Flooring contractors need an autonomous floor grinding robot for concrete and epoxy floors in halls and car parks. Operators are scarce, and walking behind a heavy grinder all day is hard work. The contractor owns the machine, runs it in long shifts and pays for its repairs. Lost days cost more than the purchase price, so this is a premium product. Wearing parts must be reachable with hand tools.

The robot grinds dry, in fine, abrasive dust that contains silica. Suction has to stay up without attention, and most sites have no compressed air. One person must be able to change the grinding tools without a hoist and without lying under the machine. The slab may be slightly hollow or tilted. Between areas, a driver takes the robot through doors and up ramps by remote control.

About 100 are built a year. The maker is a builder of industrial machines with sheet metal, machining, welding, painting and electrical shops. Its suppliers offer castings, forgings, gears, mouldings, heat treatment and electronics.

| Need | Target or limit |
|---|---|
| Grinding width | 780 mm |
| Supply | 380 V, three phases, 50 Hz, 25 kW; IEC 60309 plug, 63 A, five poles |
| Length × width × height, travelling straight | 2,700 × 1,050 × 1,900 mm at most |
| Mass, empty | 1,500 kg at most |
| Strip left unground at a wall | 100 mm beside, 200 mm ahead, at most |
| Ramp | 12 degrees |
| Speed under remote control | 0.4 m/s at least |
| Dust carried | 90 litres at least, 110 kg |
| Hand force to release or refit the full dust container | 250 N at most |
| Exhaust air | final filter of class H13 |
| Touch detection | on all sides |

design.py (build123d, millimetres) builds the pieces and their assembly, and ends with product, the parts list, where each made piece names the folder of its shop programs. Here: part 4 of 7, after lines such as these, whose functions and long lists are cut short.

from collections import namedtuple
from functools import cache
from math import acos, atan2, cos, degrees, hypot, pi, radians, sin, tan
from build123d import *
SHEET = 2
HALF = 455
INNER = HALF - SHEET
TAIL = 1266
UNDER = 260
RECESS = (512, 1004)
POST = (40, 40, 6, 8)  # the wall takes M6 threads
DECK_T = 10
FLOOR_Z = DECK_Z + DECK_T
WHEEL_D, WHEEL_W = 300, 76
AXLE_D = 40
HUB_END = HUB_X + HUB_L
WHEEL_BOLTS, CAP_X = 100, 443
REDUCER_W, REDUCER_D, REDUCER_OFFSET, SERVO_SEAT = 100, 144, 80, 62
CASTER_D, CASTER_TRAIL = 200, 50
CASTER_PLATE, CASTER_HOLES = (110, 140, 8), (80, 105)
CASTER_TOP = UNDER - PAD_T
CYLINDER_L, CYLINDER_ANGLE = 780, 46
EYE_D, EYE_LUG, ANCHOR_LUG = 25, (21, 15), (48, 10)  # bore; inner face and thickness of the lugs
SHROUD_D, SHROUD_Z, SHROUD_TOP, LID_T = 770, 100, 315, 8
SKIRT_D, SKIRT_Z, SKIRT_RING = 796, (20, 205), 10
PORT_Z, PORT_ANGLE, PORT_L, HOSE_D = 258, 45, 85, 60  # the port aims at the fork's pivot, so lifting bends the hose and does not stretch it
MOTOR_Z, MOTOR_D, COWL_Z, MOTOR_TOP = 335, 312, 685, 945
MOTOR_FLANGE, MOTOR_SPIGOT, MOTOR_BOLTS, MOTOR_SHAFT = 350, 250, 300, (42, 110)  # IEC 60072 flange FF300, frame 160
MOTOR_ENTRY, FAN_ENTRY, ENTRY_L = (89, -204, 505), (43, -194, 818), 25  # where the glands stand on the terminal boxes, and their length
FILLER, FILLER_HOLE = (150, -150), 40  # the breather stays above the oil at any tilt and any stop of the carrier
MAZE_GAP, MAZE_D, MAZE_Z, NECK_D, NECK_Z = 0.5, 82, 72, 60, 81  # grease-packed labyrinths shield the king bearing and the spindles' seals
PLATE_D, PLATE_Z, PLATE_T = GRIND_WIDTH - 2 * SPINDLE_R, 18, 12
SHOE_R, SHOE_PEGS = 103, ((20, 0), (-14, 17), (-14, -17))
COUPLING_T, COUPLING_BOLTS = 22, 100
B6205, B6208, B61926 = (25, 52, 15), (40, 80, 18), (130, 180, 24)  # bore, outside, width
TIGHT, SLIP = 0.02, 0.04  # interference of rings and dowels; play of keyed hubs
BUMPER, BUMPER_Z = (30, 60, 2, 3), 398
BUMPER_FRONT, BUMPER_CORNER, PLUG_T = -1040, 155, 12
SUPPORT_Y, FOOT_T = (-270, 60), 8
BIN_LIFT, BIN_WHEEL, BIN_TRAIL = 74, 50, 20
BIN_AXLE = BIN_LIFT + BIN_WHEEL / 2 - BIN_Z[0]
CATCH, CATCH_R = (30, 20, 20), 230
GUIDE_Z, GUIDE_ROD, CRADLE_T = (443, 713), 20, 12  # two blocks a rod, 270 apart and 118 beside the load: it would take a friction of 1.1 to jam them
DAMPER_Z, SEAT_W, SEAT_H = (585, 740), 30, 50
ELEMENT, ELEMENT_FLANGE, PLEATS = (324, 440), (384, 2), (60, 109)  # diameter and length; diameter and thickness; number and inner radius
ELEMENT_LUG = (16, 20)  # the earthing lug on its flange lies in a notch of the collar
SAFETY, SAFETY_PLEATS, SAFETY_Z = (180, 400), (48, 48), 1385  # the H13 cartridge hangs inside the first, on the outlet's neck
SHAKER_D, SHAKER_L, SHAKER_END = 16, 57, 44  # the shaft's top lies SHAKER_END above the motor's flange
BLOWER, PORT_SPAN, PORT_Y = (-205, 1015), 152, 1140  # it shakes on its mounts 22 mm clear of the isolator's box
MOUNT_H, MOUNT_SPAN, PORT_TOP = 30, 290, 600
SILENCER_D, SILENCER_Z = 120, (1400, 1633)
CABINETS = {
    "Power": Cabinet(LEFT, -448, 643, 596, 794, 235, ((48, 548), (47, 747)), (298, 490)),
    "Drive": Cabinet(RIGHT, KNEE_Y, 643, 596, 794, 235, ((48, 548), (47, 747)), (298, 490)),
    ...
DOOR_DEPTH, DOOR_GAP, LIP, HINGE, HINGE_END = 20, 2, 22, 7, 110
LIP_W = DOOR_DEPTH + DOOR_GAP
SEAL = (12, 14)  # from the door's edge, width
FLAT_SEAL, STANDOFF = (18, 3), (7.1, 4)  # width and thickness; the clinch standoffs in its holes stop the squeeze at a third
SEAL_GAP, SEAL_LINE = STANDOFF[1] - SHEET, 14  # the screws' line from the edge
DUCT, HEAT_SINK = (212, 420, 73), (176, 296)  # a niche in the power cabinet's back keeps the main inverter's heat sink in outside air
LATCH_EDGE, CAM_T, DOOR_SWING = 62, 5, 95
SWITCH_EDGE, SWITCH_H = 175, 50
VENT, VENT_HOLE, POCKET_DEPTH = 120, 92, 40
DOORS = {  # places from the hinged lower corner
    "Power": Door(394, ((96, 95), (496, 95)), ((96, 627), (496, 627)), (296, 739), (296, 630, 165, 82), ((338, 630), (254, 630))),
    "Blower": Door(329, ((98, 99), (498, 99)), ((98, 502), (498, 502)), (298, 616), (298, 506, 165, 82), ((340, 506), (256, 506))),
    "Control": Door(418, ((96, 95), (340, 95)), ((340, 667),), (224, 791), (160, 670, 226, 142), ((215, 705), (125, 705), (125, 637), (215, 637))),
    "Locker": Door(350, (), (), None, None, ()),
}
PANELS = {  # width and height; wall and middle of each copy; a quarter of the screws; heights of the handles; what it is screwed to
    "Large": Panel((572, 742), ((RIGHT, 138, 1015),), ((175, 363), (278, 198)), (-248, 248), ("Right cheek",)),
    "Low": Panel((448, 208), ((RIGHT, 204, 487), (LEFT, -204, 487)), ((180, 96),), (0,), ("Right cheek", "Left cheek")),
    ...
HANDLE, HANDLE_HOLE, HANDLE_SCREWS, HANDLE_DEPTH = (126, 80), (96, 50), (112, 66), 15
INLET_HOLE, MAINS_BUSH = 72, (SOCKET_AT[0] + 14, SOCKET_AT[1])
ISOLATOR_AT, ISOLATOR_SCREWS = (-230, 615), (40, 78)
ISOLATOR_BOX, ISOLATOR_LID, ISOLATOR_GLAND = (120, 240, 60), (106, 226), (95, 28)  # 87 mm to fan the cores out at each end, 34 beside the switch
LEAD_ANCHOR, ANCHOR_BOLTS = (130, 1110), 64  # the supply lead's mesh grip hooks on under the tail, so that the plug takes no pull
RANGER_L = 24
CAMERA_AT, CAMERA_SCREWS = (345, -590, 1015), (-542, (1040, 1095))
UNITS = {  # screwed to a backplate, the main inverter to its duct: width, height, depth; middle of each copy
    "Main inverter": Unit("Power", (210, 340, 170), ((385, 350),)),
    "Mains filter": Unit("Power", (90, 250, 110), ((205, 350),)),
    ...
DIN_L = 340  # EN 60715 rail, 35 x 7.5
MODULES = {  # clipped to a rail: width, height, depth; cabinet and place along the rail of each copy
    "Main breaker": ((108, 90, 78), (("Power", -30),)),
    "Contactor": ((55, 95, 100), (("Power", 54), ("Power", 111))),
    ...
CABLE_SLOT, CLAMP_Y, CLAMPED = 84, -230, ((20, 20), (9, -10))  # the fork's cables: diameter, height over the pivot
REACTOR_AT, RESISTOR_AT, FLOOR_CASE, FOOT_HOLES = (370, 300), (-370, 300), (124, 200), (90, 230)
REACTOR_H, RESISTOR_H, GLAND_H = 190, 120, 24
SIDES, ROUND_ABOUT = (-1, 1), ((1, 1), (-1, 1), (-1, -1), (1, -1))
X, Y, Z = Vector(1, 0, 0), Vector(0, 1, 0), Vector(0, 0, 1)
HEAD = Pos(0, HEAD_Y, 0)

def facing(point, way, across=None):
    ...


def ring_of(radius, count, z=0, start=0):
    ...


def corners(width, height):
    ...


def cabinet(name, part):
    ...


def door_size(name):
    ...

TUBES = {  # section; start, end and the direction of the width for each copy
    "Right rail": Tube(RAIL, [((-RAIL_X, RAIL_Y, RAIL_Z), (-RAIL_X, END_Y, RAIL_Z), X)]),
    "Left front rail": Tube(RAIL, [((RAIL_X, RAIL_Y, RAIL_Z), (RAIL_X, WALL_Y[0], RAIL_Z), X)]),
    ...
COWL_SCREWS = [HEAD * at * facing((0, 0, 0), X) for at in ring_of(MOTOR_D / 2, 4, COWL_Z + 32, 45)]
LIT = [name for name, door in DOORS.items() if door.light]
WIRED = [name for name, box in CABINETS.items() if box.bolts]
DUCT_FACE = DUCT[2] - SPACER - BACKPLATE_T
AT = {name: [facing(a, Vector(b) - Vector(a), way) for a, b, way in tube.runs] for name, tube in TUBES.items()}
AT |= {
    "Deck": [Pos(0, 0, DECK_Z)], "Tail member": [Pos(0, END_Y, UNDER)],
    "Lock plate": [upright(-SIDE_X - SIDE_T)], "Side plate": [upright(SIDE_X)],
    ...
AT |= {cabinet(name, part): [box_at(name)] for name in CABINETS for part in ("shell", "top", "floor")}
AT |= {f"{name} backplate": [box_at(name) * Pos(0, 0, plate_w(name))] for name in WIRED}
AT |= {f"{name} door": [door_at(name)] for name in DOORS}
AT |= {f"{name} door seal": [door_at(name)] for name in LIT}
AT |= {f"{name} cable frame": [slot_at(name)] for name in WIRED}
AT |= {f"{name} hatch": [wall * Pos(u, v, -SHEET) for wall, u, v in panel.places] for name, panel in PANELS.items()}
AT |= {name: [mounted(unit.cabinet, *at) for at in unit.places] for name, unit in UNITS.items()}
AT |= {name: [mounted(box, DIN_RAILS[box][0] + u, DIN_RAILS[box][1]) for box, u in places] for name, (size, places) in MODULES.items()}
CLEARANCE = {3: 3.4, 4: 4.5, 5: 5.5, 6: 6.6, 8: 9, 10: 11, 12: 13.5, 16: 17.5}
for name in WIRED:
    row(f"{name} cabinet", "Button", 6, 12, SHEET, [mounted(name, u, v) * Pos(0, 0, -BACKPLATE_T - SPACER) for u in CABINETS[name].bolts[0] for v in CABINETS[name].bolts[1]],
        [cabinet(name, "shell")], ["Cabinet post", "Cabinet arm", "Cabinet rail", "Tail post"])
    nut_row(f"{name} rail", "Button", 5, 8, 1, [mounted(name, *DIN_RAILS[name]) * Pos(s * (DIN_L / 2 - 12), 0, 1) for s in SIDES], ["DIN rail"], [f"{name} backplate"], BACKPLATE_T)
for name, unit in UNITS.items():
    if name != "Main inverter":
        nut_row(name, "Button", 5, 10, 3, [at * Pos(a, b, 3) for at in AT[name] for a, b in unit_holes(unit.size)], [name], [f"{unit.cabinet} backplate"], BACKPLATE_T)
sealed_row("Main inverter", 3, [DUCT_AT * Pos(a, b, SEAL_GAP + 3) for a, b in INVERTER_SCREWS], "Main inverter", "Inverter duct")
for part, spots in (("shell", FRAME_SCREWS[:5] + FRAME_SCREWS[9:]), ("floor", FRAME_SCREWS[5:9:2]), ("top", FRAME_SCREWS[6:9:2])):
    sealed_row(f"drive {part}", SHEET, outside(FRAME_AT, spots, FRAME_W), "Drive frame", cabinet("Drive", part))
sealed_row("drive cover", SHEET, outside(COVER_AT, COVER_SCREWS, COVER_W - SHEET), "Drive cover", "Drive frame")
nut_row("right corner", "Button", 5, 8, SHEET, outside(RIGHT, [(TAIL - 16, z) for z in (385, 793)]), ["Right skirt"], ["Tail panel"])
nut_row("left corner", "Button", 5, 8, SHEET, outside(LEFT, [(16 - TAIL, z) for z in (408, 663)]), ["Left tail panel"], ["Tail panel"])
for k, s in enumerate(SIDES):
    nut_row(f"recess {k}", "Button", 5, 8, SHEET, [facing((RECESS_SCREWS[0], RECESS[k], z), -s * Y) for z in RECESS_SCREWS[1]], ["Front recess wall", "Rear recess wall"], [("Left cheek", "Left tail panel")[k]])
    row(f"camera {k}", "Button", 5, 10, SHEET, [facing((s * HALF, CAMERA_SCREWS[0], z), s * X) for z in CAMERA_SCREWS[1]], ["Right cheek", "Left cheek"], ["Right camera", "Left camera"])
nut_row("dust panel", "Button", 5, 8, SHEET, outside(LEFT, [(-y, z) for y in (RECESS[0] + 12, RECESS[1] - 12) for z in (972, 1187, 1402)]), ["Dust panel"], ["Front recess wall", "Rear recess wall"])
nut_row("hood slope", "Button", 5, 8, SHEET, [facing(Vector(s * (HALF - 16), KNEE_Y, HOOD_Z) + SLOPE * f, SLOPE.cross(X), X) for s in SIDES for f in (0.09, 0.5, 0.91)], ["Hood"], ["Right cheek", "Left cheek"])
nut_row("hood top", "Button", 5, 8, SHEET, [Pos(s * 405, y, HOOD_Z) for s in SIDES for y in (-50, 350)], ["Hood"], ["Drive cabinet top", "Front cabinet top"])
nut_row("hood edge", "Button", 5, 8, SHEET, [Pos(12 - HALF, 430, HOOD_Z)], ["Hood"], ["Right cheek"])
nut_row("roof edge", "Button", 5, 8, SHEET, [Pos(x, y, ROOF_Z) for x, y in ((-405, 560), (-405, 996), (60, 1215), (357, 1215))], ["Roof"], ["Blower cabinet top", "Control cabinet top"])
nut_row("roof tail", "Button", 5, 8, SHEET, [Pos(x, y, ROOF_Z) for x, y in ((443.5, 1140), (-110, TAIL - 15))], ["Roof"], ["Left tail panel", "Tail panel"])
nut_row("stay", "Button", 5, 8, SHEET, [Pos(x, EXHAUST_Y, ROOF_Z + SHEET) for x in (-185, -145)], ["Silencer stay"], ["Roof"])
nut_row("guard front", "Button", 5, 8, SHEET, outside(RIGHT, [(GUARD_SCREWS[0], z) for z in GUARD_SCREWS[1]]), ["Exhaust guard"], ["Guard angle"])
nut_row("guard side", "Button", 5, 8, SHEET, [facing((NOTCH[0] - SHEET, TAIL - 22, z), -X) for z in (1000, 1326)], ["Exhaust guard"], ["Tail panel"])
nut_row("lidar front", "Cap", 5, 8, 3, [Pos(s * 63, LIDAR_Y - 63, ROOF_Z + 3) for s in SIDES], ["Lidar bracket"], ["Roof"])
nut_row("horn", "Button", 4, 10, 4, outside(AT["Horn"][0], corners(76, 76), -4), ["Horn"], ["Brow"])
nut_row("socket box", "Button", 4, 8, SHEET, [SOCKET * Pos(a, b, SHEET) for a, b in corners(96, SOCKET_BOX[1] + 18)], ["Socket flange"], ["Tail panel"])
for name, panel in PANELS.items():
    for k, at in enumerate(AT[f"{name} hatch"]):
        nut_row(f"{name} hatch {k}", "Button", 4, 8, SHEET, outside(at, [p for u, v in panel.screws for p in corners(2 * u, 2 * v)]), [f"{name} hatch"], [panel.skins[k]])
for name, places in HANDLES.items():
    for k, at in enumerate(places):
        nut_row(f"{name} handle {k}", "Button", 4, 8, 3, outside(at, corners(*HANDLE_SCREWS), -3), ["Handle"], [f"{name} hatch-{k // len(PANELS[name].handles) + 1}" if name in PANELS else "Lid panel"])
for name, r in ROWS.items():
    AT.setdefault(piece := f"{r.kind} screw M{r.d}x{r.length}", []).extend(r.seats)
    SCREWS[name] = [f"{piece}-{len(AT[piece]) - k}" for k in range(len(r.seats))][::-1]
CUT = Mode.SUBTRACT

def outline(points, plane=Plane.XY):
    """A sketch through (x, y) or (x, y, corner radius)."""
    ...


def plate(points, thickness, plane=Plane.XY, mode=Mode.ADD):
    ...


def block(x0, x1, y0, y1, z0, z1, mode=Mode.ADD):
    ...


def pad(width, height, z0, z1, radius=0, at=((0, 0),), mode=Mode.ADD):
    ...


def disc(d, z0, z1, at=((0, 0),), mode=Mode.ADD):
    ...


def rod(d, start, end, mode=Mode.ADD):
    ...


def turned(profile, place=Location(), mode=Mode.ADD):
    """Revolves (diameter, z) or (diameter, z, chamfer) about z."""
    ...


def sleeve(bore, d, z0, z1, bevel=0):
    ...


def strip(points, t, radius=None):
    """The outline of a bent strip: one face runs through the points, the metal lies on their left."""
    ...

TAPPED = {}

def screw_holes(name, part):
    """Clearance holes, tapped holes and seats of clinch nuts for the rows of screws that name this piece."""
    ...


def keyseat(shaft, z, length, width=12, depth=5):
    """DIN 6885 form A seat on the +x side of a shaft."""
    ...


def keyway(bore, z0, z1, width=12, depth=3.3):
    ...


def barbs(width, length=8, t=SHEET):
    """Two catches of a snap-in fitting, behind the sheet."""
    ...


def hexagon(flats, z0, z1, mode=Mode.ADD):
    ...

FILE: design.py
def make_damper_case():
    height = DAMPER_Z[1] - DAMPER_Z[0]
    with BuildPart() as case:
        turned([(0, -12), (8, -12, 0.6), (8, 0), (22, 0, 1), (22, height, 1), (8.2, height), (8.2, 15), (0, 15)])
    return case.part


def make_damper_rod():
    with BuildPart() as ram:
        turned([(0, -140), (8, -140), (8, CRADLE_T - 1, 0.6), (0, CRADLE_T - 1)])
        hexagon(13, -4, 0)
    return ram.part


def make_lip_seal():  # its lips are drawn as the hub spreads them
    with BuildPart() as seal:
        turned([(NECK_D, 0), (B6208[1] + 0.2, 0), (B6208[1] + 0.2, 8), (76, 8), (76, 2), (64, 2), (64, 8), (NECK_D, 8), (NECK_D, 6), (NECK_D + 1.5, 4), (NECK_D, 2)])
    return seal.part


def make_tyre():
    inside = HALF - WHEEL_W
    with BuildPart() as tyre:
        revolve(outline([(35, HUB_END - 4), (68, HUB_END - 4), (68, inside, 2), (WHEEL_D / 2, inside, 6), (WHEEL_D / 2, HALF, 6), (68, HALF, 2), (68, CAP_X), (35, CAP_X)], Plane.XZ), Axis.Z)
        screw_holes("Tyre", tyre.part)
    return tyre.part


def make_reducer_case():
    half, y = REDUCER_W / 2, -REDUCER_OFFSET
    with BuildPart() as case:
        rod(REDUCER_D, (-half, 0, 0), (half, 0, 0))
        disc(76, -45, SERVO_SEAT - 10, [(0, y)])
        pad(80, 80, SERVO_SEAT - 22, SERVO_SEAT, 8, [(0, y)])
        rod(126, (-24, 0, 0), (24, 0, 0), CUT)
        rod(56.4, (-half, 0, 0), (half, 0, 0), CUT)
        disc(40.4, -35, SERVO_SEAT, [(0, y)], CUT)
        disc(48.4, SERVO_SEAT - 20, SERVO_SEAT - 10, [(0, y)], CUT)
        disc(70, SERVO_SEAT - 3, SERVO_SEAT, [(0, y)], CUT)
        screw_holes("Reducer case", case.part)
    return case.part


def make_reducer_output():
    half = REDUCER_W / 2
    with BuildPart() as output:
        rod(56, (-half, 0, 0), (half, 0, 0))
        rod(2 * (REDUCER_OFFSET - 20.5), (-23.8, 0, 0), (23.8, 0, 0))
        rod(AXLE_D + SLIP, (-half, 0, 0), (half, 0, 0), CUT)
        block(-half, half, -AXLE_D / 2 - 3.3, AXLE_D / 2 + 3.3, -6, 6, CUT)
    return output.part


def make_reducer_input():
    with BuildPart() as pinion:
        disc(40, -SERVO_SEAT - 34.8, -4)
        disc(48, -19.8, -10.2)
        disc(19, -36, -4, mode=CUT)
        keyway(19, -36, -4, 6, 2.8)
    return pinion.part


def make_servo_stator():
    with BuildPart() as stator:
        pad(80, 80, 0, 8, 6)
        plate([(a * x, b * y) for a, b in ROUND_ABOUT for x, y in [(40, 14), (14, 40)][:: a * b]], 110, Plane.XY.offset(8))
        disc(76, 118, 148)
        disc(70, -3, 0)
        block(-11, 11, 30, 52, 96, 116)
        rod(8, (0, -36, 126), (0, -58, 126))  # frees the brake by hand
        disc(19.4, -3, 112, mode=CUT)
        disc(44.6, 14, 90, mode=CUT)
        screw_holes("Servo stator", stator.part)
    return stator.part


def make_servo_rotor():
    with BuildPart() as rotor:
        disc(19, -35, 110)
        disc(44, 14.2, 89.8)
        block(0, 12, -3, 3, -32, -7)
    return rotor.part


def make_caster_plate():
    with BuildPart() as top:
        pad(*CASTER_PLATE[:2], CASTER_TOP - CASTER_PLATE[2], CASTER_TOP, 10)
        disc(30, CASTER_TOP - 32, CASTER_TOP - 8)
        disc(44, CASTER_TOP - 37, CASTER_TOP - 32)
        screw_holes("Caster plate", top.part)
    return top.part


def make_caster_fork():
    axle, crown = CASTER_D / 2, CASTER_TOP - 31.8
    with BuildPart() as fork:
        disc(88, crown, CASTER_TOP - 8.2)
        for s in SIDES:
            plate([(-32, crown + 4), (32, crown + 4), (32, 190), (CASTER_TRAIL + 26, axle - 8, 14), (CASTER_TRAIL - 4, axle - 28, 14), (-32, 165)], 4, Plane.YZ.offset(s * 29 - 2))
            plate([(-30, crown + 2), (-72, crown - 6), (-100, 160), (-94, 135), (-30, 170)], 3, Plane.YZ.offset(s * 29 - 1.5))
            rod(24, (s * 31, CASTER_TRAIL, axle), (s * 38, CASTER_TRAIL, axle))
        plate(strip([(-38, crown + 2), (-72, crown - 6), (-100, 160)], 3), 58, Plane.YZ.offset(-29))
        rod(20, (-31, CASTER_TRAIL, axle), (31, CASTER_TRAIL, axle))
        disc(30.2, crown, CASTER_TOP, mode=CUT)
    return fork.part


def make_caster_wheel():
    r = CASTER_D / 2
    side = [(10.1, 26.8), (22, 26.8), (24, 14), (r - 26, 14), (r - 22, 25), (r, 25, 8)]
    with BuildPart() as wheel:
        revolve(outline([(x, -z, *rest) for x, z, *rest in side] + side[::-1], Plane.XZ), Axis.Z)
    return wheel.part


def make_earthing_strap():
    with BuildPart() as strap:
        plate(strip([(0, UNDER - 3), (0, 150), (128, 2.65)][::-1], 4, 180), 40, Plane.YZ.offset(-20))
        block(-20, 20, -28, 0, UNDER - 3, UNDER)
        screw_holes("Earthing strap", strap.part)
    return strap.part


def make_cylinder_case():
    with BuildPart() as case:
        rod(60, (0.3 - ANCHOR_LUG[0], 0, 0), (ANCHOR_LUG[0] - 0.3, 0, 0))
        turned([(0, 15), (50, 15), (50, 38), (88, 38, 4), (88, 235), (66, 235), (66, 512), (72, 512), (72, 528, 3), (40.2, 528), (40.2, 262), (0, 262)])
        pad(90, 90, 235, 260, 10)
        block(-62, -38, -20, 20, 150, 210)
        rod(13, (40, 0, 248), (58, 0, 248))  # takes a hand crank
        rod(EYE_D + 0.04, (-50, 0, 0), (50, 0, 0), CUT)
    return case.part


def make_cylinder_rod():
    with BuildPart() as ram:
        disc(40, 458, CYLINDER_L - 16)
        rod(54, (0.3 - EYE_LUG[0], 0, CYLINDER_L), (EYE_LUG[0] - 0.3, 0, CYLINDER_L))
        rod(EYE_D + 0.04, (-50, 0, CYLINDER_L), (50, 0, CYLINDER_L), CUT)
    return ram.part


def box_lid(width, height, middle, screw, way=-Y):
    """A lid of a terminal box, with its four screws."""
    face = facing(middle, way, Z.cross(way))
    with BuildSketch(Plane(face).offset(-screw)) as lid:
        RectangleRounded(width + 4, height + 4, screw)
    extrude(lid.sketch, screw)
    disc(screw, 0, 0.4 * screw, [face * Pos(*p) for p in corners(width - 2 * screw, height - 2 * screw)])


def gland(size, flats, cable):  # its seal closes round the cable
    with BuildPart() as body:
        turned([(0, -8), (size, -8), (size, 0), (flats - 2, 0), (flats - 2, ENTRY_L, 3), (cable, ENTRY_L), (cable, ENTRY_L - 4), (0, ENTRY_L - 4)])
        hexagon(flats, 0, 6)
        hexagon(flats, 10, 19)
    return body.part


def make_fan_gland():
    return gland(20, 27, 9)


def make_motor_stator():
    z, fins, entry = MOTOR_Z, MOTOR_Z + 85, facing(MOTOR_ENTRY, X) * gland(32, 36, 20)
    with BuildPart() as stator:
        turned([(220, z - 4.5), (MOTOR_SPIGOT, z - 4.5, 1), (MOTOR_SPIGOT, z), (MOTOR_FLANGE, z), (MOTOR_FLANGE, z + 15), (200, z + 15), (200, z + 55), (262, fins), (262, COWL_Z + 45), (200, COWL_Z + 75),
                (50.4, COWL_Z + 75), (50.4, COWL_Z + 25), (171, COWL_Z + 25), (171, fins), (50.4, fins), (50.4, z + 3), (220, z + 3)])
        pad(26, 6, fins, COWL_Z + 15, at=[at for k, at in enumerate(ring_of(140, 44, 0, 180 / 44)) if not 30 <= k <= 35])
        disc(16, -30, -3.25, [HEAD.inverse() * at for at in COWL_SCREWS])
        block(-62, 62, -170, -110, 462, 578)
        pad(178, 84, 450, 590, 6, [(0, -204)])
        box_lid(178, 140, (0, -246, 520), 10)
        box_lid(66, 126, (MOTOR_ENTRY[0] + 3, -200, 520), 7, X)
        add(entry)
        disc(18.5, z, z + 15, ring_of(MOTOR_BOLTS / 2, 4, 0, 45), CUT)
        screw_holes("Motor stator", stator.part)
    return stator.part


def make_motor_cowl():
    r = MOTOR_D / 2
    with BuildPart() as cowl:
        revolve(outline([(r - 3, COWL_Z), (r, COWL_Z), (r, MOTOR_TOP, 26), (0, MOTOR_TOP), (0, MOTOR_TOP - 3), (r - 3, MOTOR_TOP - 3, 23)], Plane.XZ), Axis.Z)
        pad(8, 50, MOTOR_TOP - 4, MOTOR_TOP, 3, [at * Rot(0, 0, 90) for at in ring_of(95, 24)], CUT)
        disc(90, MOTOR_TOP - 100, MOTOR_TOP - 2)
        pad(100, 5, MOTOR_TOP - 100, MOTOR_TOP - 60, at=ring_of(90, 7))
        block(-50, 50, -170, -148, 770, 866)
        pad(86, 52, 776, 860, 4, [(0, -192)])
        box_lid(86, 84, (0, -218, 818), 7)
        disc(20, -10, 0, [facing(FAN_ENTRY, X)], CUT)
        screw_holes("Motor cowl", cowl.part)
        TAPPED["Motor cowl"] = [(20, facing(FAN_ENTRY, X), 10, None)]
    return cowl.part


def make_motor_rotor():
    shaft, length = MOTOR_SHAFT
    with BuildPart() as rotor:
        turned([(0, MOTOR_Z - length), (shaft, MOTOR_Z - length, 1), (shaft, MOTOR_Z), (50, MOTOR_Z), (50, MOTOR_Z + 85.3), (170, MOTOR_Z + 85.3), (170, COWL_Z + 24.7), (50, COWL_Z + 24.7), (50, COWL_Z + 74), (0, COWL_Z + 74)])
        keyseat(shaft, MOTOR_Z - length / 2, 80)
        screw_holes("Motor rotor", rotor.part)
    return rotor.part


def make_disc_coupling():
    with BuildPart() as coupling:
        sleeve(58, 140, 2, COUPLING_T - 2, 2)
        disc(20, 0, COUPLING_T, ring_of(COUPLING_BOLTS / 2, 6), CUT)
    return coupling.part


def make_coupling_bush():
    bore, top = CLEARANCE[10], COUPLING_T
    with BuildPart() as bush:
        turned([(bore, 0), (24, 0), (24, 2), (20, 2), (20, top - 2), (24, top - 2), (24, top), (bore, top)])
    return bush.part


def make_diamond_shoe():
    with BuildPart() as shoe:
        plate([(-26, -26, 3), (25, -38, 3), (25, 38, 3), (-26, 26, 3)], 8, Plane.XY.offset(-8))
        disc(26, -PLATE_Z, -8, [(PLATE_D / 2 - SHOE_R - 13, 0), (-10, 0)])
        disc(8, 0, 9, SHOE_PEGS)
    return shoe.part


def make_floor_lip():  # the bristles carry the skirt and let the air in; they are drawn as one strip
    with BuildPart() as lip:
        sleeve(SKIRT_D, SKIRT_D + 6, 2, SKIRT_Z[0] + 16)
    return lip.part


def make_front_crash_strip():
    x, y = HALF + 10, BUMPER_FRONT - 10
    path = [(-x, SUPPORT_Y[0] - PLUG_T - 2), (-x, y + BUMPER_CORNER + 6), (BUMPER_CORNER + 6 - x, y), (x - BUMPER_CORNER - 6, y), (x, y + BUMPER_CORNER + 6), (x, SUPPORT_Y[0] - PLUG_T - 2)]
    with BuildPart() as edge:
        plate(strip(path, 28, 5), 14, Plane.XY.offset(-14))
    return edge.part


def make_rear_crash_strip():
    x = HALF + SHEET + 10
    with BuildPart() as edge:
        plate(strip([(x, RECESS[1] - TAIL), (x, SHEET + 10), (-x, SHEET + 10), (-x, RECESS[1] - TAIL)], 10, 2 * SHEET), 18)
    return edge.part


def tube_plug(section, hole=0):
    width, height, wall, radius = section
    with BuildPart() as plug:
        pad(width, height, -PLUG_T, 0, radius)
        pad(width - 2 * wall + 0.08, height - 2 * wall + 0.08, 0, 14, radius - wall + 0.5)
        if hole:
            disc(hole, -PLUG_T, 14, mode=CUT)
    return plug.part


def make_bumper_plug():
    return tube_plug(BUMPER, 6)


def make_support_plug():
    return tube_plug(POST)


def make_ranger():
    with BuildPart() as sensor:
        pad(48, 54, -3, 0, 3)
        disc(22, 0, RANGER_L)
        disc(16, -3, -2, mode=CUT)
        barbs(22, 4)
    return sensor.part


def make_bin_caster_top():
    with BuildPart() as top:
        turned([(10, 0), (40, 0), (40, -5), (16, -5), (16, -13), (20, -13), (20, -15), (10, -15)])
        TAPPED["Bin caster top"] = [(10, Location(), 15, None)]
    return top.part


def make_bin_caster_fork():
    with BuildPart() as fork:
        sleeve(16.2, 40, -12.8, -5.2)
        for s in SIDES:
            plate([(-14, -10), (14, -10), (BIN_TRAIL + 10, BIN_AXLE - 2, 6), (BIN_TRAIL - 6, BIN_AXLE - 11, 6)], 3, Plane.XZ.offset(s * 12 - 1.5))
        rod(8, (BIN_TRAIL, -15, BIN_AXLE), (BIN_TRAIL, 15, BIN_AXLE))
    return fork.part


def make_bin_caster_wheel():
    with BuildPart() as wheel:
        sleeve(8.2, BIN_WHEEL, -10.3, 10.3, 2)
    return wheel.part


def make_bail_catch():
    with BuildPart() as catch:
        pad(*CATCH[:2], 0, CATCH[2], 2)
        screw_holes("Bail catch", catch.part)
    return catch.part


def pleated(d, length, count, inner):
    """Pleats round a steel core, and the cap that closes their lower end."""
    fold, foot = 8, 6 - length
    star = lambda low, high: [tuple((Rot(0, 0, 180 * k / count) * Pos((high, low)[k % 2], 0)).position)[:2] for k in range(2 * count)]
    plate(star(inner + fold, d / 2 - 1), length - 14, Plane.XY.offset(foot))
    plate(star(inner, d / 2 - 1 - fold), length - 14, Plane.XY.offset(foot), CUT)
    disc(d, -length, foot)
    pad(1, 8, foot, -8, at=ring_of(inner - 0.8, 12, 0, 180 / count))  # the core's expanded metal is drawn as a coarse grid
    for z in range(foot + 30, -30, 40):
        sleeve(2 * inner - 2, 2 * inner + 1, z, z + 10)


def make_filter_cartridge():
    bore = 2 * PLEATS[1] - 5
    with BuildPart() as cartridge:
        pleated(*ELEMENT, *PLEATS)
        sleeve(bore, ELEMENT[0], -8, 0)
        sleeve(bore, ELEMENT_FLANGE[0], 0, ELEMENT_FLANGE[1])
        pad(*ELEMENT_LUG, 0, ELEMENT_FLANGE[1], 2, [(ELEMENT_FLANGE[0] / 2, 0)])
    return cartridge.part


def make_safety_filter():
    with BuildPart() as cartridge:
        pleated(*SAFETY, *SAFETY_PLEATS)
        sleeve(HOSE_D - 4, SAFETY[0], -8, 0)
        sleeve(HOSE_D, HOSE_D + 8, 0, 28)
        sleeve(HOSE_D + 8, HOSE_D + 11, 8, 20)
    return cartridge.part


def make_hose_cuff():
    with BuildPart() as cuff:
        turned([(HOSE_D, -35), (HOSE_D + 8, -35), (HOSE_D + 8, -26), (HOSE_D + 11, -26), (HOSE_D + 11, -14), (HOSE_D + 8, -14),
                (HOSE_D + 8, 4), (HOSE_D + 11, 4), (HOSE_D + 11, 16), (HOSE_D + 8, 16), (HOSE_D + 8, 20), (HOSE_D, 20)])
    return cuff.part


def make_shaker_motor():
    with BuildPart() as motor:
        disc(90, 0, 6)
        disc(62, 6, SHAKER_END + 6)
        turned([(0, 20), (44, 20), (44, 48), (56, 48, 2), (56, 150, 3), (0, 150)], facing((0, 0, 30), -X))
        disc(26.4, 0, SHAKER_END + 6, mode=CUT)
        disc(34.4, 19.8, 30.2, mode=CUT)
        screw_holes("Shaker motor", motor.part)
    return motor.part


def make_shaker_output():
    with BuildPart() as output:
        disc(26, 0.5, SHAKER_END + 6)
        disc(34, 20, 30)
        disc(SHAKER_D, 0, SHAKER_END, mode=CUT)
        keyway(SHAKER_D, 0, SHAKER_END, 5, 2.3)
        screw_holes("Shaker output", output.part)
    return output.part


def make_blower():
    ports, top = [(s * PORT_SPAN / 2, PORT_Y - BLOWER[1]) for s in SIDES], PORT_TOP - FLOOR_Z - MOUNT_H
    with BuildPart() as blower:
        revolve(outline([(0, 6), (178, 6, 45), (178, 125, 45), (92, 125), (92, 360), (100, 360), (100, 440, 20), (0, 440)], Plane.XZ), Axis.Z)
        pad(2 * (MOUNT_SPAN / 2**0.5 + 20), 50, 0, 6, 20, [Rot(0, 0, 45), Rot(0, 0, -45)])
        pad(20, 4, 135, 355, at=ring_of(98, 20))
        block(-45, 45, -150, -90, 220, 320)
        disc(76, 90, top - 40, ports)
        disc(HOSE_D, 90, top, ports)
        rod(40, (ports[1][0], ports[1][1] + 10, 180), (ports[1][0] - 68, ports[1][1] + 10, 180))  # the relief valve
        revolve(outline([(105, 30, 30), (165, 30, 29), (165, 100, 29), (105, 100, 30)], Plane.XZ), Axis.Z, mode=CUT)
        disc(HOSE_D - 6, 70, top, ports, CUT)
        screw_holes("Blower", blower.part)
    return blower.part


def make_blower_mount():
    with BuildPart() as mount:
        turned([(0, -9), (8, -9), (8, 0), (40, 0), (40, 3), (34, MOUNT_H / 2), (40, MOUNT_H - 3), (40, MOUNT_H), (0, MOUNT_H)])
        screw_holes("Blower mount", mount.part)
    return mount.part


def make_silencer():
    height = SILENCER_Z[1] - SILENCER_Z[0]
    with BuildPart() as silencer:
        turned([(HOSE_D, -40), (HOSE_D + 6, -40), (HOSE_D + 6, 0), (SILENCER_D, 0, 3), (SILENCER_D, height, 2), (HOSE_D - 4, height), (HOSE_D - 4, 0), (HOSE_D, 0)])
    return silencer.part


def make_handle():
    width, height = HANDLE_HOLE
    with BuildPart() as handle:
        pad(*HANDLE, -3, 0, 5)
        pad(width - 1, height - 1, 0, HANDLE_DEPTH, 4)
        pad(width - 6, height - 6, -3, HANDLE_DEPTH - 2, 3, mode=CUT)
        block(3 - width / 2, width / 2 - 3, height / 2 - 14, height / 2 - 3, -3, 0)
        screw_holes("Handle", handle.part)
    return handle.part


def louvred_vent(depth):
    with BuildPart() as vent:
        pad(VENT, VENT, -10, 0, 5)
        pad(VENT_HOLE, VENT_HOLE, 0, depth, 3)
        pad(VENT_HOLE - 8, VENT_HOLE - 8, -5, depth - 6, 3, mode=CUT)
        pad(VENT - 30, 5, -10, -4, at=[(0, v) for v in range(-40, 41, 10)], mode=CUT)
        disc(80, depth - 6, depth, mode=CUT)
        barbs(VENT_HOLE)
    return vent.part


def make_vent():
    return louvred_vent(28)


def make_outlet_vent():
    return louvred_vent(14)


def make_light_bar():
    with BuildPart() as light:
        pad(130, 16, -6, 0, 4)
        pad(110, 10, 0, 14, 2)
        barbs(110, 4)
    return light.part


def make_hinge_pin():
    with BuildPart() as leaf:
        rod(8, (0, -20, 0), (0, 0, 0))
        rod(5, (0, 0, 0), (0, 12, 0))
        block(-2.5, 2.5, -20, 0, 0, LIP_W - HINGE)
        block(-2.5, 12, -20, 24, LIP_W - HINGE - 3, LIP_W - HINGE)
    return leaf.part


def make_hinge_socket():
    with BuildPart() as leaf:
        rod(8, (0, 0, 0), (0, 18, 0))
        block(0, 24, 0, 18, SHEET - HINGE, -2)
        rod(5.1, (0, 0, 0), (0, 14, 0), CUT)
    return leaf.part


def make_latch_case():
    with BuildPart() as case:
        pad(30, 122, -4, 0, 8, [(0, -40)])
        pad(22, 105, 0, 16, 3, [(0, -40)])
        barbs(22)
        disc(12.2, -4, 16, mode=CUT)
    return case.part

def make_latch_lever():
    end = LIP_W + SHEET + CAM_T - 0.2
    with BuildPart() as lever:
        pad(20, 104, -9, -4.2, 9, [(0, -42)])
        disc(12, -5, 16.2)
        disc(15, 16.2, LIP_W + SHEET)
        pad(8, 8, LIP_W + SHEET, end)
        disc(5, 12, end, mode=CUT)
        TAPPED["Latch lever"] = [(5, Pos(0, 0, end), 14, None)]
    return lever.part


def push_button(head):
    with BuildPart() as button:
        turned([(0, SHEET + 43), (8, SHEET + 43), (8, 14), (22, 14), (22, 0), (30, 0), *head])
    return button.part


def make_stop_button():
    return push_button([(30, -12), (22, -12), (22, -22), (42, -22), (42, -32), (30, -38), (0, -39)])


def make_lit_button():
    return push_button([(30, -14, 1), (24, -14), (24, -18, 1), (0, -18)])


def make_selector():
    with BuildPart() as selector:
        add(push_button([(30, -14, 1), (0, -14)]))
        pad(8, 28, -32, -14, 3)
    return selector.part


def make_contact_block():
    with BuildPart() as contacts:
        pad(30, 42, 0, 44, 3)
        disc(22, 0, 14, mode=CUT)
        disc(8.2, 14, 44, mode=CUT)
    return contacts.part


def make_mains_inlet():  # IEC 60309-2, 63 A, 3P + N + PE, 6 h
    pins = ring_of(36.5 / 2, 5, 0, 90)
    with BuildPart() as inlet:
        pad(104, 104, 0, 4, 8)
        disc(INLET_HOLE - 2, -30, 0)
        turned([(61.5, 4), (84, 4), (84, 30), (106, 30, 2), (106, 56, 2), (96, 56), (96, 36), (69.5, 36), (69.5, 71, 1), (61.5, 71)])
        block(-3, 3, 33, 38, 36, 66)
        disc(10, 4, 69, pins[:1])
        disc(8, 4, 65, pins[1:])
        screw_holes("Mains inlet", inlet.part)
    return inlet.part


def make_isolator():
    with BuildPart() as switch:
        pad(70, 90, -4, 0, 5)
        pad(45, 59, 0, 40, 4)
        disc(44, -14, -4)
        pad(12, 52, -32, -14, 4)
        screw_holes("Isolator", switch.part)
    return switch.part


def make_isolator_box():
    (width, height, depth), (v, w) = ISOLATOR_BOX, ISOLATOR_GLAND
    with BuildPart() as box:
        pad(width, height, 0, depth, 6)
        pad(width - 6, height - 6, 3, depth, 3, mode=CUT)
        disc(10, 3, 18, corners(*ISOLATOR_SCREWS))
        pad(10, 10, 3, depth, 3, corners(*ISOLATOR_LID))
        pad(46, 60, 0, 3, 4, mode=CUT)
        for s in SIDES:
            rod(40, (width / 2, s * v, w), (width / 2 + 30, s * v, w))
            rod(20, (width / 2 - 3, s * v, w), (width / 2 + 30, s * v, w), CUT)
        screw_holes("Isolator box", box.part)
    return box.part


def make_isolator_lid():
    with BuildPart() as lid:
        pad(*ISOLATOR_BOX[:2], 0, 4, 6)
        screw_holes("Isolator lid", lid.part)
    return lid.part


def make_lead_anchor():  # a snagged lead pulls its eye out against a spring, and the robot stops
    with BuildPart() as anchor:
        pad(ANCHOR_BOLTS + 22, 40, -7, 0, 6)
        pad(38, 80, -49, 0, 4)
        rod(10, (0, 40, -41), (0, 52, -41))
        turned([(18, -47, 2), (36, -47, 2), (36, -35, 2), (18, -35, 2)], Pos(0, 64))
        screw_holes("Lead anchor", anchor.part)
    return anchor.part


def snap_in(bore, head, t=SHEET):
    with BuildPart() as fitting:
        turned([(0, t + 8), (bore, t + 8), (bore, 0), *head])
        barbs(bore, 4, t)
    return fitting.part


def make_filler_cap():
    return snap_in(FILLER_HOLE, [(FILLER_HOLE + 12, 0), (FILLER_HOLE + 8, -3), (0, -3)], LID_T)


def make_whip_antenna():
    return snap_in(16, [(24, 0), (24, -14), (20, -16), (18, -70, 3), (0, -70)])


def make_puck_antenna():
    return snap_in(16, [(50, 0), (50, -14, 3), (0, -14)])


def make_roof_plug():
    return snap_in(30, [(44, 0), (40, -3), (0, -3)])


def make_cable_bush():
    with BuildPart() as bush:
        turned([(60, 10), (69.8, 10), (69.8, 0), (78, 0), (78, -2), (60, -2, 1)])
        barbs(69.8, 4)
    return bush.part


def make_deck_bush():
    with BuildPart() as bush:
        turned([(14, DECK_T + 7), (19.8, DECK_T + 7), (19.8, 0), (26, 0), (26, -2), (14, -2, 1)])
        barbs(20, 4, DECK_T)
    return bush.part


def cable_frame(name, length, width=CABLE_SLOT):  # its membrane closes round each cable
    with BuildPart() as frame:
        pad(length + 12, width + 12, -1.5, 0, 26)
        pad(length + 3, width + 3, 0, 8, 21.5)
        barbs(length + 3)
        pad(length, width, 0, 8, 20, mode=CUT)
        for lead in CABLES:
            points = [(AT[name][0].inverse() * Pos(*p)).position for body, p, way in lead["through"]]
            for a, b in zip(points, points[1:]):
                if a.Z * b.Z < 0 and abs((p := a + (b - a) * (a.Z / (a.Z - b.Z))).X) < length / 2 and abs(p.Y) < width / 2:
                    rod(lead["d"], p - (b - a).normalized() * 9, p + (b - a).normalized() * 9, CUT)
    return frame.part


def door_seal(name):  # the cabinet's lip flattens its bulb by 3 mm with 40 N a metre; drawn solid and 2 mm short of free
    (width, height), (edge, wide) = door_size(name), SEAL
    with BuildPart() as seal:
        pad(width - 2 * edge, height - 2 * edge, SHEET, LIP_W + 1, wide + 2, [(width / 2, height / 2)])
        pad(width - 2 * (edge + wide), height - 2 * (edge + wide), SHEET, LIP_W + 1, 2, [(width / 2, height / 2)], CUT)
    return seal.part


def make_seal_standoff():  # its head sinks flush into the sheet
    with BuildPart() as standoff:
        sleeve(4, STANDOFF[0], -STANDOFF[1], 0)
        TAPPED["Seal standoff"] = [(4, Location(), STANDOFF[1], None)]
    return standoff.part


def make_door_buffer():  # presses the latch's cam against the lip
    with BuildPart() as buffer:
        turned([(0, 0), (12, 0), (10, 21, 1), (0, 21)])
    return buffer.part


def make_earth_stud():
    with BuildPart() as stud:
        disc(20, 0, 2)
        hexagon(10, 2, 7)
        disc(6, 0, 12)
    return stud.part


def make_door_switch():
    with BuildPart() as switch:
        pad(36, 18, 0, SWITCH_H, 3)
        block(-15, 15, 0, 25, SWITCH_H - 22, SWITCH_H - 2)
        screw_holes("Door switch", switch.part)
    return switch.part


def make_door_magnet():
    with BuildPart() as magnet:
        pad(30, 20, 0, 11, 3)
    return magnet.part


def make_cable_clamp():
    with BuildPart() as clamp:
        pad(24, 58, 0, 34, 3, [(0, 8)])
        for d, v in CLAMPED:
            rod(d, (-12, v, 18), (12, v, 18), CUT)
        screw_holes("Cable clamp", clamp.part)
    return clamp.part


def make_lidar():
    with BuildPart() as lidar:
        pad(82, 82, 0, 44, 14)
        disc(30, 44, 60)
        for s in SIDES:  # capped service sockets
            rod(14, (s * 26, 34, 22), (s * 26, 58, 22))
        screw_holes("Lidar", lidar.part)
    return lidar.part


def make_lidar_window():
    with BuildPart() as window:
        turned([(30, 44), (78, 44), (74, 82, 4), (0, 82), (0, 60), (30, 60)])
    return window.part


def make_horn():
    with BuildPart() as horn:
        pad(92, 92, -4, 0, 8)
        turned([(0, 30), (64, 30), (64, -4), (84, -4), (80, -20, 3), (66, -20), (60, -14), (20, -18), (0, -18)])
        screw_holes("Horn", horn.part)
    return horn.part


def camera(name, s):
    reach, y = s * (CAMERA_AT[0] - INNER), CAMERA_SCREWS[0] - CAMERA_AT[1]
    with BuildPart() as unit:
        block(0, -s * 10, y - 14, y + 14, 12, 92)
        block(0, reach, y - 10, y + 10, 44, 54)
        rod(18, (reach, y - 6, 20), (reach, y - 6, 54))
        turned([(0, -50), (44, -50), (44, -56), (56, -56, 2), (56, 56, 5), (0, 56)], facing((reach, 0, 0), Y))
        screw_holes(name, unit.part)
    return unit.part


def make_right_camera():
    return camera("Right camera", -1)


def make_left_camera():
    return camera("Left camera", 1)


def make_unit(name):
    width, height, depth = size = UNITS[name].size
    with BuildPart() as unit:
        pad(width, height, 0, 3, 3)
        pad(width, height - 36, 3, depth, 4)
        pad(5, height, 8, 0.35 * depth, at=[(x, 0) for x in range(15 - width // 2, width // 2 - 10, 14)], mode=CUT)
        pad(0.5 * width, 0.2 * height, depth, depth + 4, 3, [(0, 0.2 * height)])
        pad(width - 16, 24, depth - 12, depth, 0, [(0, 32 - size[1] / 2)], CUT)
        screw_holes(name, unit.part)
    return unit.part


def make_main_inverter():  # its own fan draws outside air in under the heat sink and blows it out above
    (width, height, depth), face, back = UNITS["Main inverter"].size, DUCT_FACE + SEAL_GAP, DUCT_FACE - DUCT[2]
    with BuildPart() as unit:
        pad(width, height, face, face + 3, 3)
        pad(width, height - 36, face + 3, depth, 4)
        pad(*HEAT_SINK, back, face, 2)
        pad(7, HEAT_SINK[1], back + 2, face - 12, at=[(x, 0) for x in range(-80, 81, 10)], mode=CUT)
        pad(0.5 * width, 0.2 * height, depth, depth + 4, 3, [(0, 0.2 * height)])
        pad(width - 16, 24, depth - 12, depth, 0, [(0, 32 - height / 2)], CUT)
        screw_holes("Main inverter", unit.part)
    return unit.part


def make_tilt_sensor():
    width, height, depth = UNITS["Tilt sensor"].size
    with BuildPart() as sensor:
        pad(width, height, 0, 3, 3)
        pad(width, height - 36, 3, depth, 4)
        screw_holes("Tilt sensor", sensor.part)
    return sensor.part


def make_din_rail():
    with BuildPart() as rail:
        plate(strip([(-17.5, 6.5), (-13.5, 6.5), (-13.5, 0), (13.5, 0), (13.5, 6.5), (17.5, 6.5)], 1, 0.5), DIN_L, Plane.YZ.offset(-DIN_L / 2))
        screw_holes("DIN rail", rail.part)
    return rail.part


def make_module(name):
    width, height, depth = MODULES[name][0]
    with BuildPart() as module:
        pad(width, height, 4, 0.7 * depth)
        pad(width, 45, 0.7 * depth, depth)
        block(-width, width, -17.5, 17.5, 6.5, 7.5, CUT)
        block(-width, width, -16.9, 16.9, 4, 6.5, CUT)
    return module.part


def glands(d, z, spots):
    for at in spots:
        turned([(0, z), (d + 16, z), (d + 16, z + 12), (d + 12, z + 12), (d + 12, z + GLAND_H, 3), (0, z + GLAND_H)], Pos(*at))


def make_line_reactor():  # core, coils and terminals are shut in an earthed case
    with BuildPart() as unit:
        pad(FLOOR_CASE[0], FOOT_HOLES[1] + 26, 0, 4, 4)
        pad(FLOOR_CASE[0] - 4, FLOOR_CASE[1] - 4, 4, REACTOR_H - 16, 6)
        pad(*FLOOR_CASE, REACTOR_H - 16, REACTOR_H, 8)
        pad(FLOOR_CASE[0], 4, 16, REACTOR_H - 28, at=[(0, y) for y in range(-80, 81, 20)])
        glands(16, REACTOR_H, [(0, -50), (0, 10)])
        screw_holes("Line reactor", unit.part)
    return unit.part


def make_braking_resistor():  # a sealed element behind a slotted guard, and a closed terminal box
    (width, length), box = FLOOR_CASE, RESISTOR_H - GLAND_H
    with BuildPart() as unit:
        pad(width, FOOT_HOLES[1] + 26, 0, 4, 4)
        block(-width / 2, width / 2, -length / 2, 20, 4, RESISTOR_H)
        block(2 - width / 2, width / 2 - 2, 2 - length / 2, 18, 4, RESISTOR_H - 2, CUT)
        pad(width + 2, 5, 24, RESISTOR_H - 20, at=[(0, y) for y in range(-85, 6, 10)], mode=CUT)
        block(-30, 30, 12 - length / 2, 20, 4, box)
        block(-width / 2, width / 2, 20, length / 2, 4, box)
        glands(10, box, [(0, 60)])
        screw_holes("Braking resistor", unit.part)
    return unit.part


# ================================================================ pieces, materials and finishes
WHITE, LIGHT, DARK, BLACK = "#e6e6ea paint", "#a9a9a9 paint", "#444446 paint", "black paint"
SKINS = ["Right cheek", "Left cheek", "Right skirt", "Left tail panel", "Tail panel"]
SHELLS = [cabinet(name, part) for name in CABINETS for part in ("shell", "top", "floor")]
BUMPER_TUBES = [name for name in TUBES if name.startswith("Bumper")]
FRAME_TUBES = [name for name in TUBES if name not in (*BUMPER_TUBES, "Fork tube")]
MADE = [  # material, finish, pieces
    ("structural steel S355", "#8c8c8a paint", [*FRAME_TUBES, "Deck", "Side plate", "Lock plate", "Caster pad", "Anchor lug", "Bail plate", "Damper seat"]),
    ("mild steel S235", "#8c8c8a paint", ["Tail member"]),
    ("steel DC01", "#8c8c8a paint", ["Front recess wall", "Rear recess wall", "Recess back", "Bin guide"]),
    ("mild steel S235", WHITE, [*BUMPER_TUBES, "Bumper foot", "Socket box", "Brow rim"]),
    ("steel DC01", WHITE, [*SKINS, "Dust panel", "Lid panel", "Hood", "Roof", "Brow", "Plinth", "Exhaust guard", "Guard angle", "Strip carrier", "Silencer stay", "Socket flange", "Socket lid",
                           *[f"{name} hatch" for name in PANELS], *SHELLS, *[f"{name} door" for name in DOORS], "Button pocket", "Control pocket", "Button pocket end", "Control pocket end",
                           "Drive frame", "Drive cover", "Inverter duct", "Duct side"]),
    ("steel DC01", "#c4c4c8 paint", ["Lidar bracket", "Lidar cap"]),
    ("galvanised steel DX51D", "zinc steel", [f"{name} backplate" for name in WIRED]),
    ("structural steel S355", "#6e6e6c paint", ["Fork arm", "Fork lug", "Fork tube", "Gimbal ring"]),
    ("structural steel S355", LIGHT, ["Head plate", "Motor plate", "Roll bracket"]),
    ("mild steel S235", LIGHT, ["Shroud", "Shroud flange", "Skirt ring", "Head spigot", "Hub cap", "Dolly", "Bin shell", "Bin rim", "Bin ear", "Bin handle", "Dolly handle",
                                "Filter base", "Filter shell", "Tube sheet", "Filter collar", "Inlet elbow", "Inlet baffle", "Exhaust pipe"]),
    ("steel DC01", DARK, ["Skirt"]),
    ("structural steel S355", BLACK, ["Bail tube", "Bail crank"]),
    ("aluminium 6061-T6", "aluminium", ["Lower disc", "Upper disc", "Pillar"]),
    ("aluminium 5052-H32", "aluminium", ["Carrier drum"]),
    ("mild steel S235", "blackened steel", ["Idler washer", "Axle spacer", "King spacer", "King collar", "Spindle spacer"]),
    ("mild steel S235", "zinc steel", ["Tool plate", "Lid ring", "Lid shell", "Lid top", "Hose spigot", "Filter neck", "Shaker bridge"]),
    ("structural steel S355", "zinc steel", ["Latch cam", "Cradle", "Cradle rod"]),
    ("structural steel S355", "blackened steel", ["End plate", "Shaker shaft", "Shaker wing"]),
    ("steel C45", "blackened steel", ["Axle housing", "Wheel hub", "King hub", "King housing", "Idler pin", "Cartridge", "Drive hub"]),
    ("alloy steel 42CrMo4", "steel", ["Axle", "Pivot pin", "Eye pin", "Anchor pin", "Fixed gear"]),
    ("case-hardening steel 16MnCr5", "steel", ["Sun gear", "Idler gear", "Spindle", "Spindle gear"]),
    ("phosphor bronze", "bronze", ["Pivot bush"]),
    ("acetal (POM)", "white plastic", ["Shaker disc"]),
    ("rubber NBR", "black rubber", ["Carrier gasket"]),
    ("foam", "black rubber", ["Bin gasket", "Filter gasket", "Cabinet seal", "Cover seal", "Inverter seal"]),
    ("FR4", "green plastic", ["IO board"]),
]
MATERIAL = {name: material for material, finish, names in MADE for name in names}
REDUCER = "hypoid gear reducer 100:1, 40 mm hollow shaft, sealed"
SERVO = "servo motor 48 V 1 kW 3000 rpm, 80 mm frame, 17-bit encoder, holding brake with hand release"
CASTER = "swivel castor 200 mm, 500 kg, with wheel guard"
ACTUATOR = "electric cylinder 48 V 15 kN, 200 mm stroke, with brake, hand drive, potentiometer, end switches and spring pack"
MOTOR = "induction motor 380 V 15 kW 1470 rpm, IEC 160L V1, inverter duty, with thermistors"
GEARMOTOR = "right-angle gear motor 24 V 40 W 90 rpm, 16 mm hollow shaft, with park switch"
PLUNGER = "indexing plunger 20 mm, hardened, flanged, with a detent at each end"
DAMPER = "hydraulic damper 22 x 100, 700 N at 30 mm/s in, free out, M8 ends"
COUPLING = "flexible rubber disc coupling 140 mm, 120 N m, six steel bushes on 100"
BIN_CASTER = "swivel castor 50 mm, 50 kg, bolt hole M10"
INTERLOCK = "door interlock safety switch 24 V, non-contact"
ENCLOSURE = "IP65 enclosure 120 x 240 x 64 for the load-break switch, with gasketed lid and two M32 glands"
HINGE_UNIT, LATCH_UNIT, LIDAR_UNIT = "concealed lift-off weld hinge", "swing-handle cam latch with detent", "3D lidar 24 V 8 W, power over Ethernet"
BOUGHT = {  # what it is sold as, finish, material, grams
    "Reducer case": (REDUCER, "#3a3a3c paint", "cast iron", 8200), "Reducer output": (REDUCER, "steel", "steel", 3400), "Reducer input": (REDUCER, "steel", "steel", 700),
    "Servo stator": (SERVO, BLACK, "aluminium", 3100), "Servo rotor": (SERVO, "steel", "steel", 1000),
    "Tyre": ("solid rubber wheel 300 x 76 on a steel centre, 900 kg", "#4a4a4a rubber", "steel", 9500),
    "Caster plate": (CASTER, "#d4d6e2 paint", "steel", 1200), "Caster fork": (CASTER, "#d4d6e2 paint", "steel", 1900), "Caster wheel": (CASTER, "#dcdeea plastic", "PA6", 1400),
    "Earthing strap": ("antistatic earthing strap 40 x 4", "#d4d6e2 rubber", "rubber", 80),
    **{f"Bearing {name} {ring}": (f"deep groove ball bearing {name}-2RS C3", "steel", "steel", grams) for name, pair in (("6205", (45, 85)), ("6208", (130, 240)), ("61926", (640, 950))) for ring, grams in zip(("inner", "outer"), pair)},
    "Long key": ("parallel key DIN 6885 A 12 x 8 x 80", "steel", "steel", 58), "Motor key": ("parallel key DIN 6885 A 12 x 8 x 80", "steel", "steel", 58),
    "Hub key": ("parallel key DIN 6885 A 12 x 8 x 45", "steel", "steel", 32), "Key": ("parallel key DIN 6885 A 12 x 8 x 28", "steel", "steel", 19), "Shaker key": ("parallel key DIN 6885 A 5 x 5 x 25", "steel", "steel", 5),
    "Heavy washer": ("hardened washer DIN 6340 M12, 13 x 35 x 5", "blackened steel", "steel", 32),
    "Cylinder case": (ACTUATOR, "#77776f paint", "aluminium", 13000), "Cylinder rod": (ACTUATOR, "#8a8a82 paint", "steel", 3000),
    "Lock case": (PLUNGER, "blackened steel", "steel", 330), "Lock pin": (PLUNGER, "blackened steel", "steel", 320),
    "Fork rest": ("hardened dowel pin ISO 8734 20 x 50", "steel", "steel", 120), "Stop dowel": ("pull dowel ISO 8735 16 x 50, thread M8", "steel", "steel", 72),
    "Head sensor": ("inductive safety sensor M18 x 1, 24 V 0.5 W, 5 mm, with lock nut", "stainless steel", "steel", 70),
    "Skirt screw": ("shoulder screw DIN 923 M6 x 4", "zinc steel", "steel", 7),
    "Breather plug": ("filler plug M16 with breather valve and sealing ring", "brass", "brass", 45), "Filler cap": ("blanking plug 40 mm for 8 mm plate", "#a9a9a9 plastic", "PA6", 10),
    "Floor lip": ("rubber-backed brush strip 34 x 3, lets air through", "black rubber", "rubber", 330), "Lip band": ("steel band clamp 16 x 1, 800 mm", "#e6e6ea paint", "steel", 330),
    "Motor stator": (MOTOR, "#3c3c3e paint", "cast iron", 98000), "Motor rotor": (MOTOR, "steel", "steel", 36000), "Motor cowl": ("forced-cooling fan unit 380 V 80 W for frame 160", "#4c4c4e paint", "steel", 9000),
    "Fan gland": ("cable gland M20 x 1.5, nickel-plated brass, IP68", "chrome", "brass", 60),
    "Lip seal": ("double-lip shaft seal 60 x 80 x 8 NBR", "black rubber", "rubber NBR", 30),
    "King seal": ("V-ring seal VL-190 NBR", "black rubber", "rubber NBR", 25),
    "Oil plug": ("screw plug M20 x 1.5 with captive NBR seal and magnet", "zinc steel", "steel", 48),
    "Disc coupling": (COUPLING, "black rubber", "rubber", 250), "Coupling bush": (COUPLING, "zinc steel", "steel", 38),
    "Diamond shoe": ("diamond grinding shoe, two segments, three pegs", "#b08d3c paint", "steel", 260),
    "Bumper plug": ("ribbed tube end plug 60 x 30 with cable hole", "black plastic", "PP", 20), "Support plug": ("ribbed tube end plug 40 x 40", "black plastic", "PP", 16),
    "Front crash strip": ("safety edge, self-adhesive, 8k2", "black rubber", "rubber EPDM", 900), "Rear crash strip": ("safety edge, self-adhesive, 8k2, low profile", "black rubber", "rubber EPDM", 330),
    "Ranger": ("ultrasonic ranger 24 V 0.5 W, snap-in", "#4a4a4c plastic", "ABS", 45),
    "Bin caster top": (BIN_CASTER, "zinc steel", "steel", 55), "Bin caster fork": (BIN_CASTER, "blackened steel", "steel", 90), "Bin caster wheel": (BIN_CASTER, "black plastic", "PA6", 40),
    "Guide block": ("linear plain bearing block 20 mm with self-aligning polymer liner and wipers", "aluminium", "aluminium", 340),
    "Floating block": ("linear plain bearing block 20 mm with self-aligning polymer liner and wipers, floating 3 mm", "aluminium", "aluminium", 340),
    "Bail catch": ("magnetic catch 60 N with floating poles", "black plastic", "PA6", 35),
    "Bail screw": ("shoulder screw ISO 7379 12 x 25, M10", "blackened steel", "steel", 44),
    "Damper case": (DAMPER, BLACK, "steel", 260), "Damper rod": (DAMPER, "chrome", "steel", 70), "Filter shim": ("slotted shim 30 x 30 x 2", "stainless steel", "steel", 12),
    "Filter cartridge": ("filter cartridge 324 x 440, class M, antistatic polyester with PTFE membrane, steel core and flange", "white plastic", "PET", 5200),
    "Safety filter": ("filter cartridge 180 x 400, class H13, 3.5 m2, steel core, 60 mm rubber neck with worm-drive clip", "white plastic", "PET", 1500),
    "Hose cuff": ("hose cuff 60 mm with a worm-drive clip at each end", "black rubber", "rubber", 130),
    "Shaker motor": (GEARMOTOR, BLACK, "aluminium", 1300), "Shaker output": (GEARMOTOR, "steel", "steel", 110),
    "Bridge spacer": ("spacer sleeve 6.4 x 12 x 10", "zinc steel", "steel", 6),
    "Blower": ("side-channel blower 380 V 3 kW with motor, thermostat and 250 mbar vacuum relief valve", "#8c8c8a paint", "aluminium", 36000),
    "Blower mount": ("rubber mount 40 x 30, M8 stud and thread", "black rubber", "steel", 85),
    "Silencer": ("absorption silencer 60 mm with clamp", LIGHT, "steel", 1500),
    "Handle": ("recessed pull handle 126 x 80", "#e6e6ea plastic", "ABS", 55),
    "Mains inlet": ("appliance inlet IEC 60309 63 A 400 V 3P+N+PE", "#c0281e plastic", "PA6", 620),
    "Isolator": ("load-break switch 63 A 400 V, four poles", "black plastic", "PA6", 350), "Isolator box": (ENCLOSURE, "#8c8c8a plastic", "PC", 360), "Isolator lid": (ENCLOSURE, "#8c8c8a plastic", "PC", 140),
    "Lead anchor": ("tension limit switch 24 V with sprung eye, two contacts that open at 500 N, bears 5 kN", "zinc steel", "steel", 750),
    "Whip antenna": ("Wi-Fi stub antenna, snap-in", "black plastic", "ABS", 30), "Puck antenna": ("4G puck antenna, snap-in", "black plastic", "ABS", 50),
    **{f"{name} cable frame": (f"snap-in membrane cable entry {CABINETS[name].slot[1]} x {CABLE_SLOT}, IP65", "black plastic", "PA6", 90) for name in WIRED},
    **{f"{name} door seal": ("self-adhesive hollow foam seal 14 x 23 with a 10 mm bulb", "black rubber", "foam", 130) for name in LIT},
    "Aerial cable frame": ("snap-in membrane cable entry 120 x 50, IP65", "black plastic", "PA6", 25), "Deck bush": ("snap-in grommet 20 mm for 10 mm plate", "black plastic", "PA6", 3),
    "Seal standoff": ("self-clinching standoff M4 x 4", "zinc steel", "steel", 1), "Door buffer": ("self-adhesive rubber buffer 12 x 21", "black rubber", "rubber", 3),
    "Earth stud": ("earthing stud M6 x 12 on a 20 mm weld pad, with serrated nut", "zinc steel", "steel", 10),
    "Cable bush": ("snap-in grommet 70 mm", "black plastic", "PA6", 14), "Cable clamp": ("twin cable clamp 20 and 9 mm", "black plastic", "PP", 35),
    "Roof plug": ("blanking plug 30 mm", "#b4b4b8 plastic", "PA6", 6),
    "Lidar": (LIDAR_UNIT, "#b4b4b8 paint", "aluminium", 380), "Lidar window": (LIDAR_UNIT, "#20242c plastic", "PC", 90),
    "Horn": ("voice sounder 24 V 5 W", "#b4b4b8 plastic", "ABS", 240),
    "Right camera": ("camera 24 V 4 W, power over Ethernet, with right-hand bracket", BLACK, "aluminium", 520), "Left camera": ("camera 24 V 4 W, power over Ethernet, with left-hand bracket", BLACK, "aluminium", 520),
    "Plate spacer": ("weld stud M6 x 14 on a 14 x 10 collar", "zinc steel", "steel", 15),
    "Hinge pin": (HINGE_UNIT, "zinc steel", "steel", 22), "Hinge socket": (HINGE_UNIT, "zinc steel", "steel", 16),
    "Latch case": (LATCH_UNIT, "#c8cad6 plastic", "PA6", 60), "Latch lever": (LATCH_UNIT, "#c8cad6 paint", "zinc", 90),
    "Vent": ("filter fan 24 V 5 W, 25 m3/h, 120 mm, IP54, snap-in", "#e6e6ea plastic", "ABS", 240), "Outlet vent": ("outlet filter 120 mm, IP54, snap-in", "#e6e6ea plastic", "ABS", 80),
    "Light bar": ("LED status bar 24 V 2 W, snap-in", "#20e040 plastic", "PC", 25),
    "Stop button": ("emergency stop button 22 mm", "#d01818 plastic", "PA6", 45), "Reset button": ("lit push button 22 mm, blue", "#2878d8 plastic", "PA6", 25),
    "Start button": ("lit push button 22 mm, green", "#20b040 plastic", "PA6", 25), "Selector": ("selector switch 22 mm, metal", "chrome", "zinc", 60),
    "Contact block": ("contact block 24 V 2 A, two contacts, with ring nut", "#55555a plastic", "PA6", 40),
    "DIN rail": ("top-hat rail EN 60715 35 x 7.5", "zinc steel", "steel", 90),
    "Main inverter": ("frequency inverter 380 V 18.5 kW 38 A for through-wall mounting, with IP54 heat sink and fan, safe torque off and brake chopper", "#38383c plastic", "aluminium", 9500),
    "Mains filter": ("EMC filter 400 V 55 A", "#b4b4b8 paint", "aluminium", 3200),
    "Traction supply": ("power supply 400 V to 48 V 100 A, 150 A for 5 s, with EMC filter and braking clamp", "#b4b4b8 paint", "aluminium", 7000),
    "Branch fuses": ("finger-safe fuse block 400 V, three poles each of 6 A, 16 A and 16 A", "#d8d8d4 plastic", "PA6", 600),
    "Servo fuses": ("finger-safe fuse holder 48 V, three ways of 40 A with return terminals", "#d8d8d4 plastic", "PA6", 300),
    "Servo driver": ("servo driver 48 V 30 A, 75 A peak, CAN, with brake output, safe torque off, safely limited speed and safe direction", "#38383c plastic", "aluminium", 1100),
    "Blower inverter": ("frequency inverter 380 V 4 kW 9 A with safe torque off", "#38383c plastic", "aluminium", 2900),
    "Computer": ("passively cooled computer 24 V 60 W with CAN, RS-485 and Ethernet", "#38383c paint", "aluminium", 2600),
    "Tilt sensor": ("safety tilt sensor 24 V 1 W, with two contacts that open at 9 degrees head down", "#e0c020 paint", "aluminium", 200),
    "Main breaker": ("circuit breaker 50 A, four poles, with type B residual-current trip", "#d8d8d4 plastic", "PA6", 850),
    "Contactor": ("safety contactor 65 A, coil 24 V", "#55555a plastic", "PA6", 950),
    "Phase monitor": ("phase monitor relay 400 V", "#d8d8d4 plastic", "PA6", 130),
    "Control supply": ("power supply 400 V to 24 V 20 A", "#b4b4b8 paint", "aluminium", 1500),
    "End bracket": ("screw-clamp end bracket for 35 mm rail", "#8c8c8a plastic", "PA6", 15),
    "Door switch": (INTERLOCK, "#e0c020 plastic", "PBT", 45), "Door magnet": ("coded magnet for a safety switch, self-adhesive", "#e0c020 plastic", "PBT", 15),
    "Motor starter": ("motor starter 400 V 0.63 A with overload trip", "#55555a plastic", "PA6", 330),
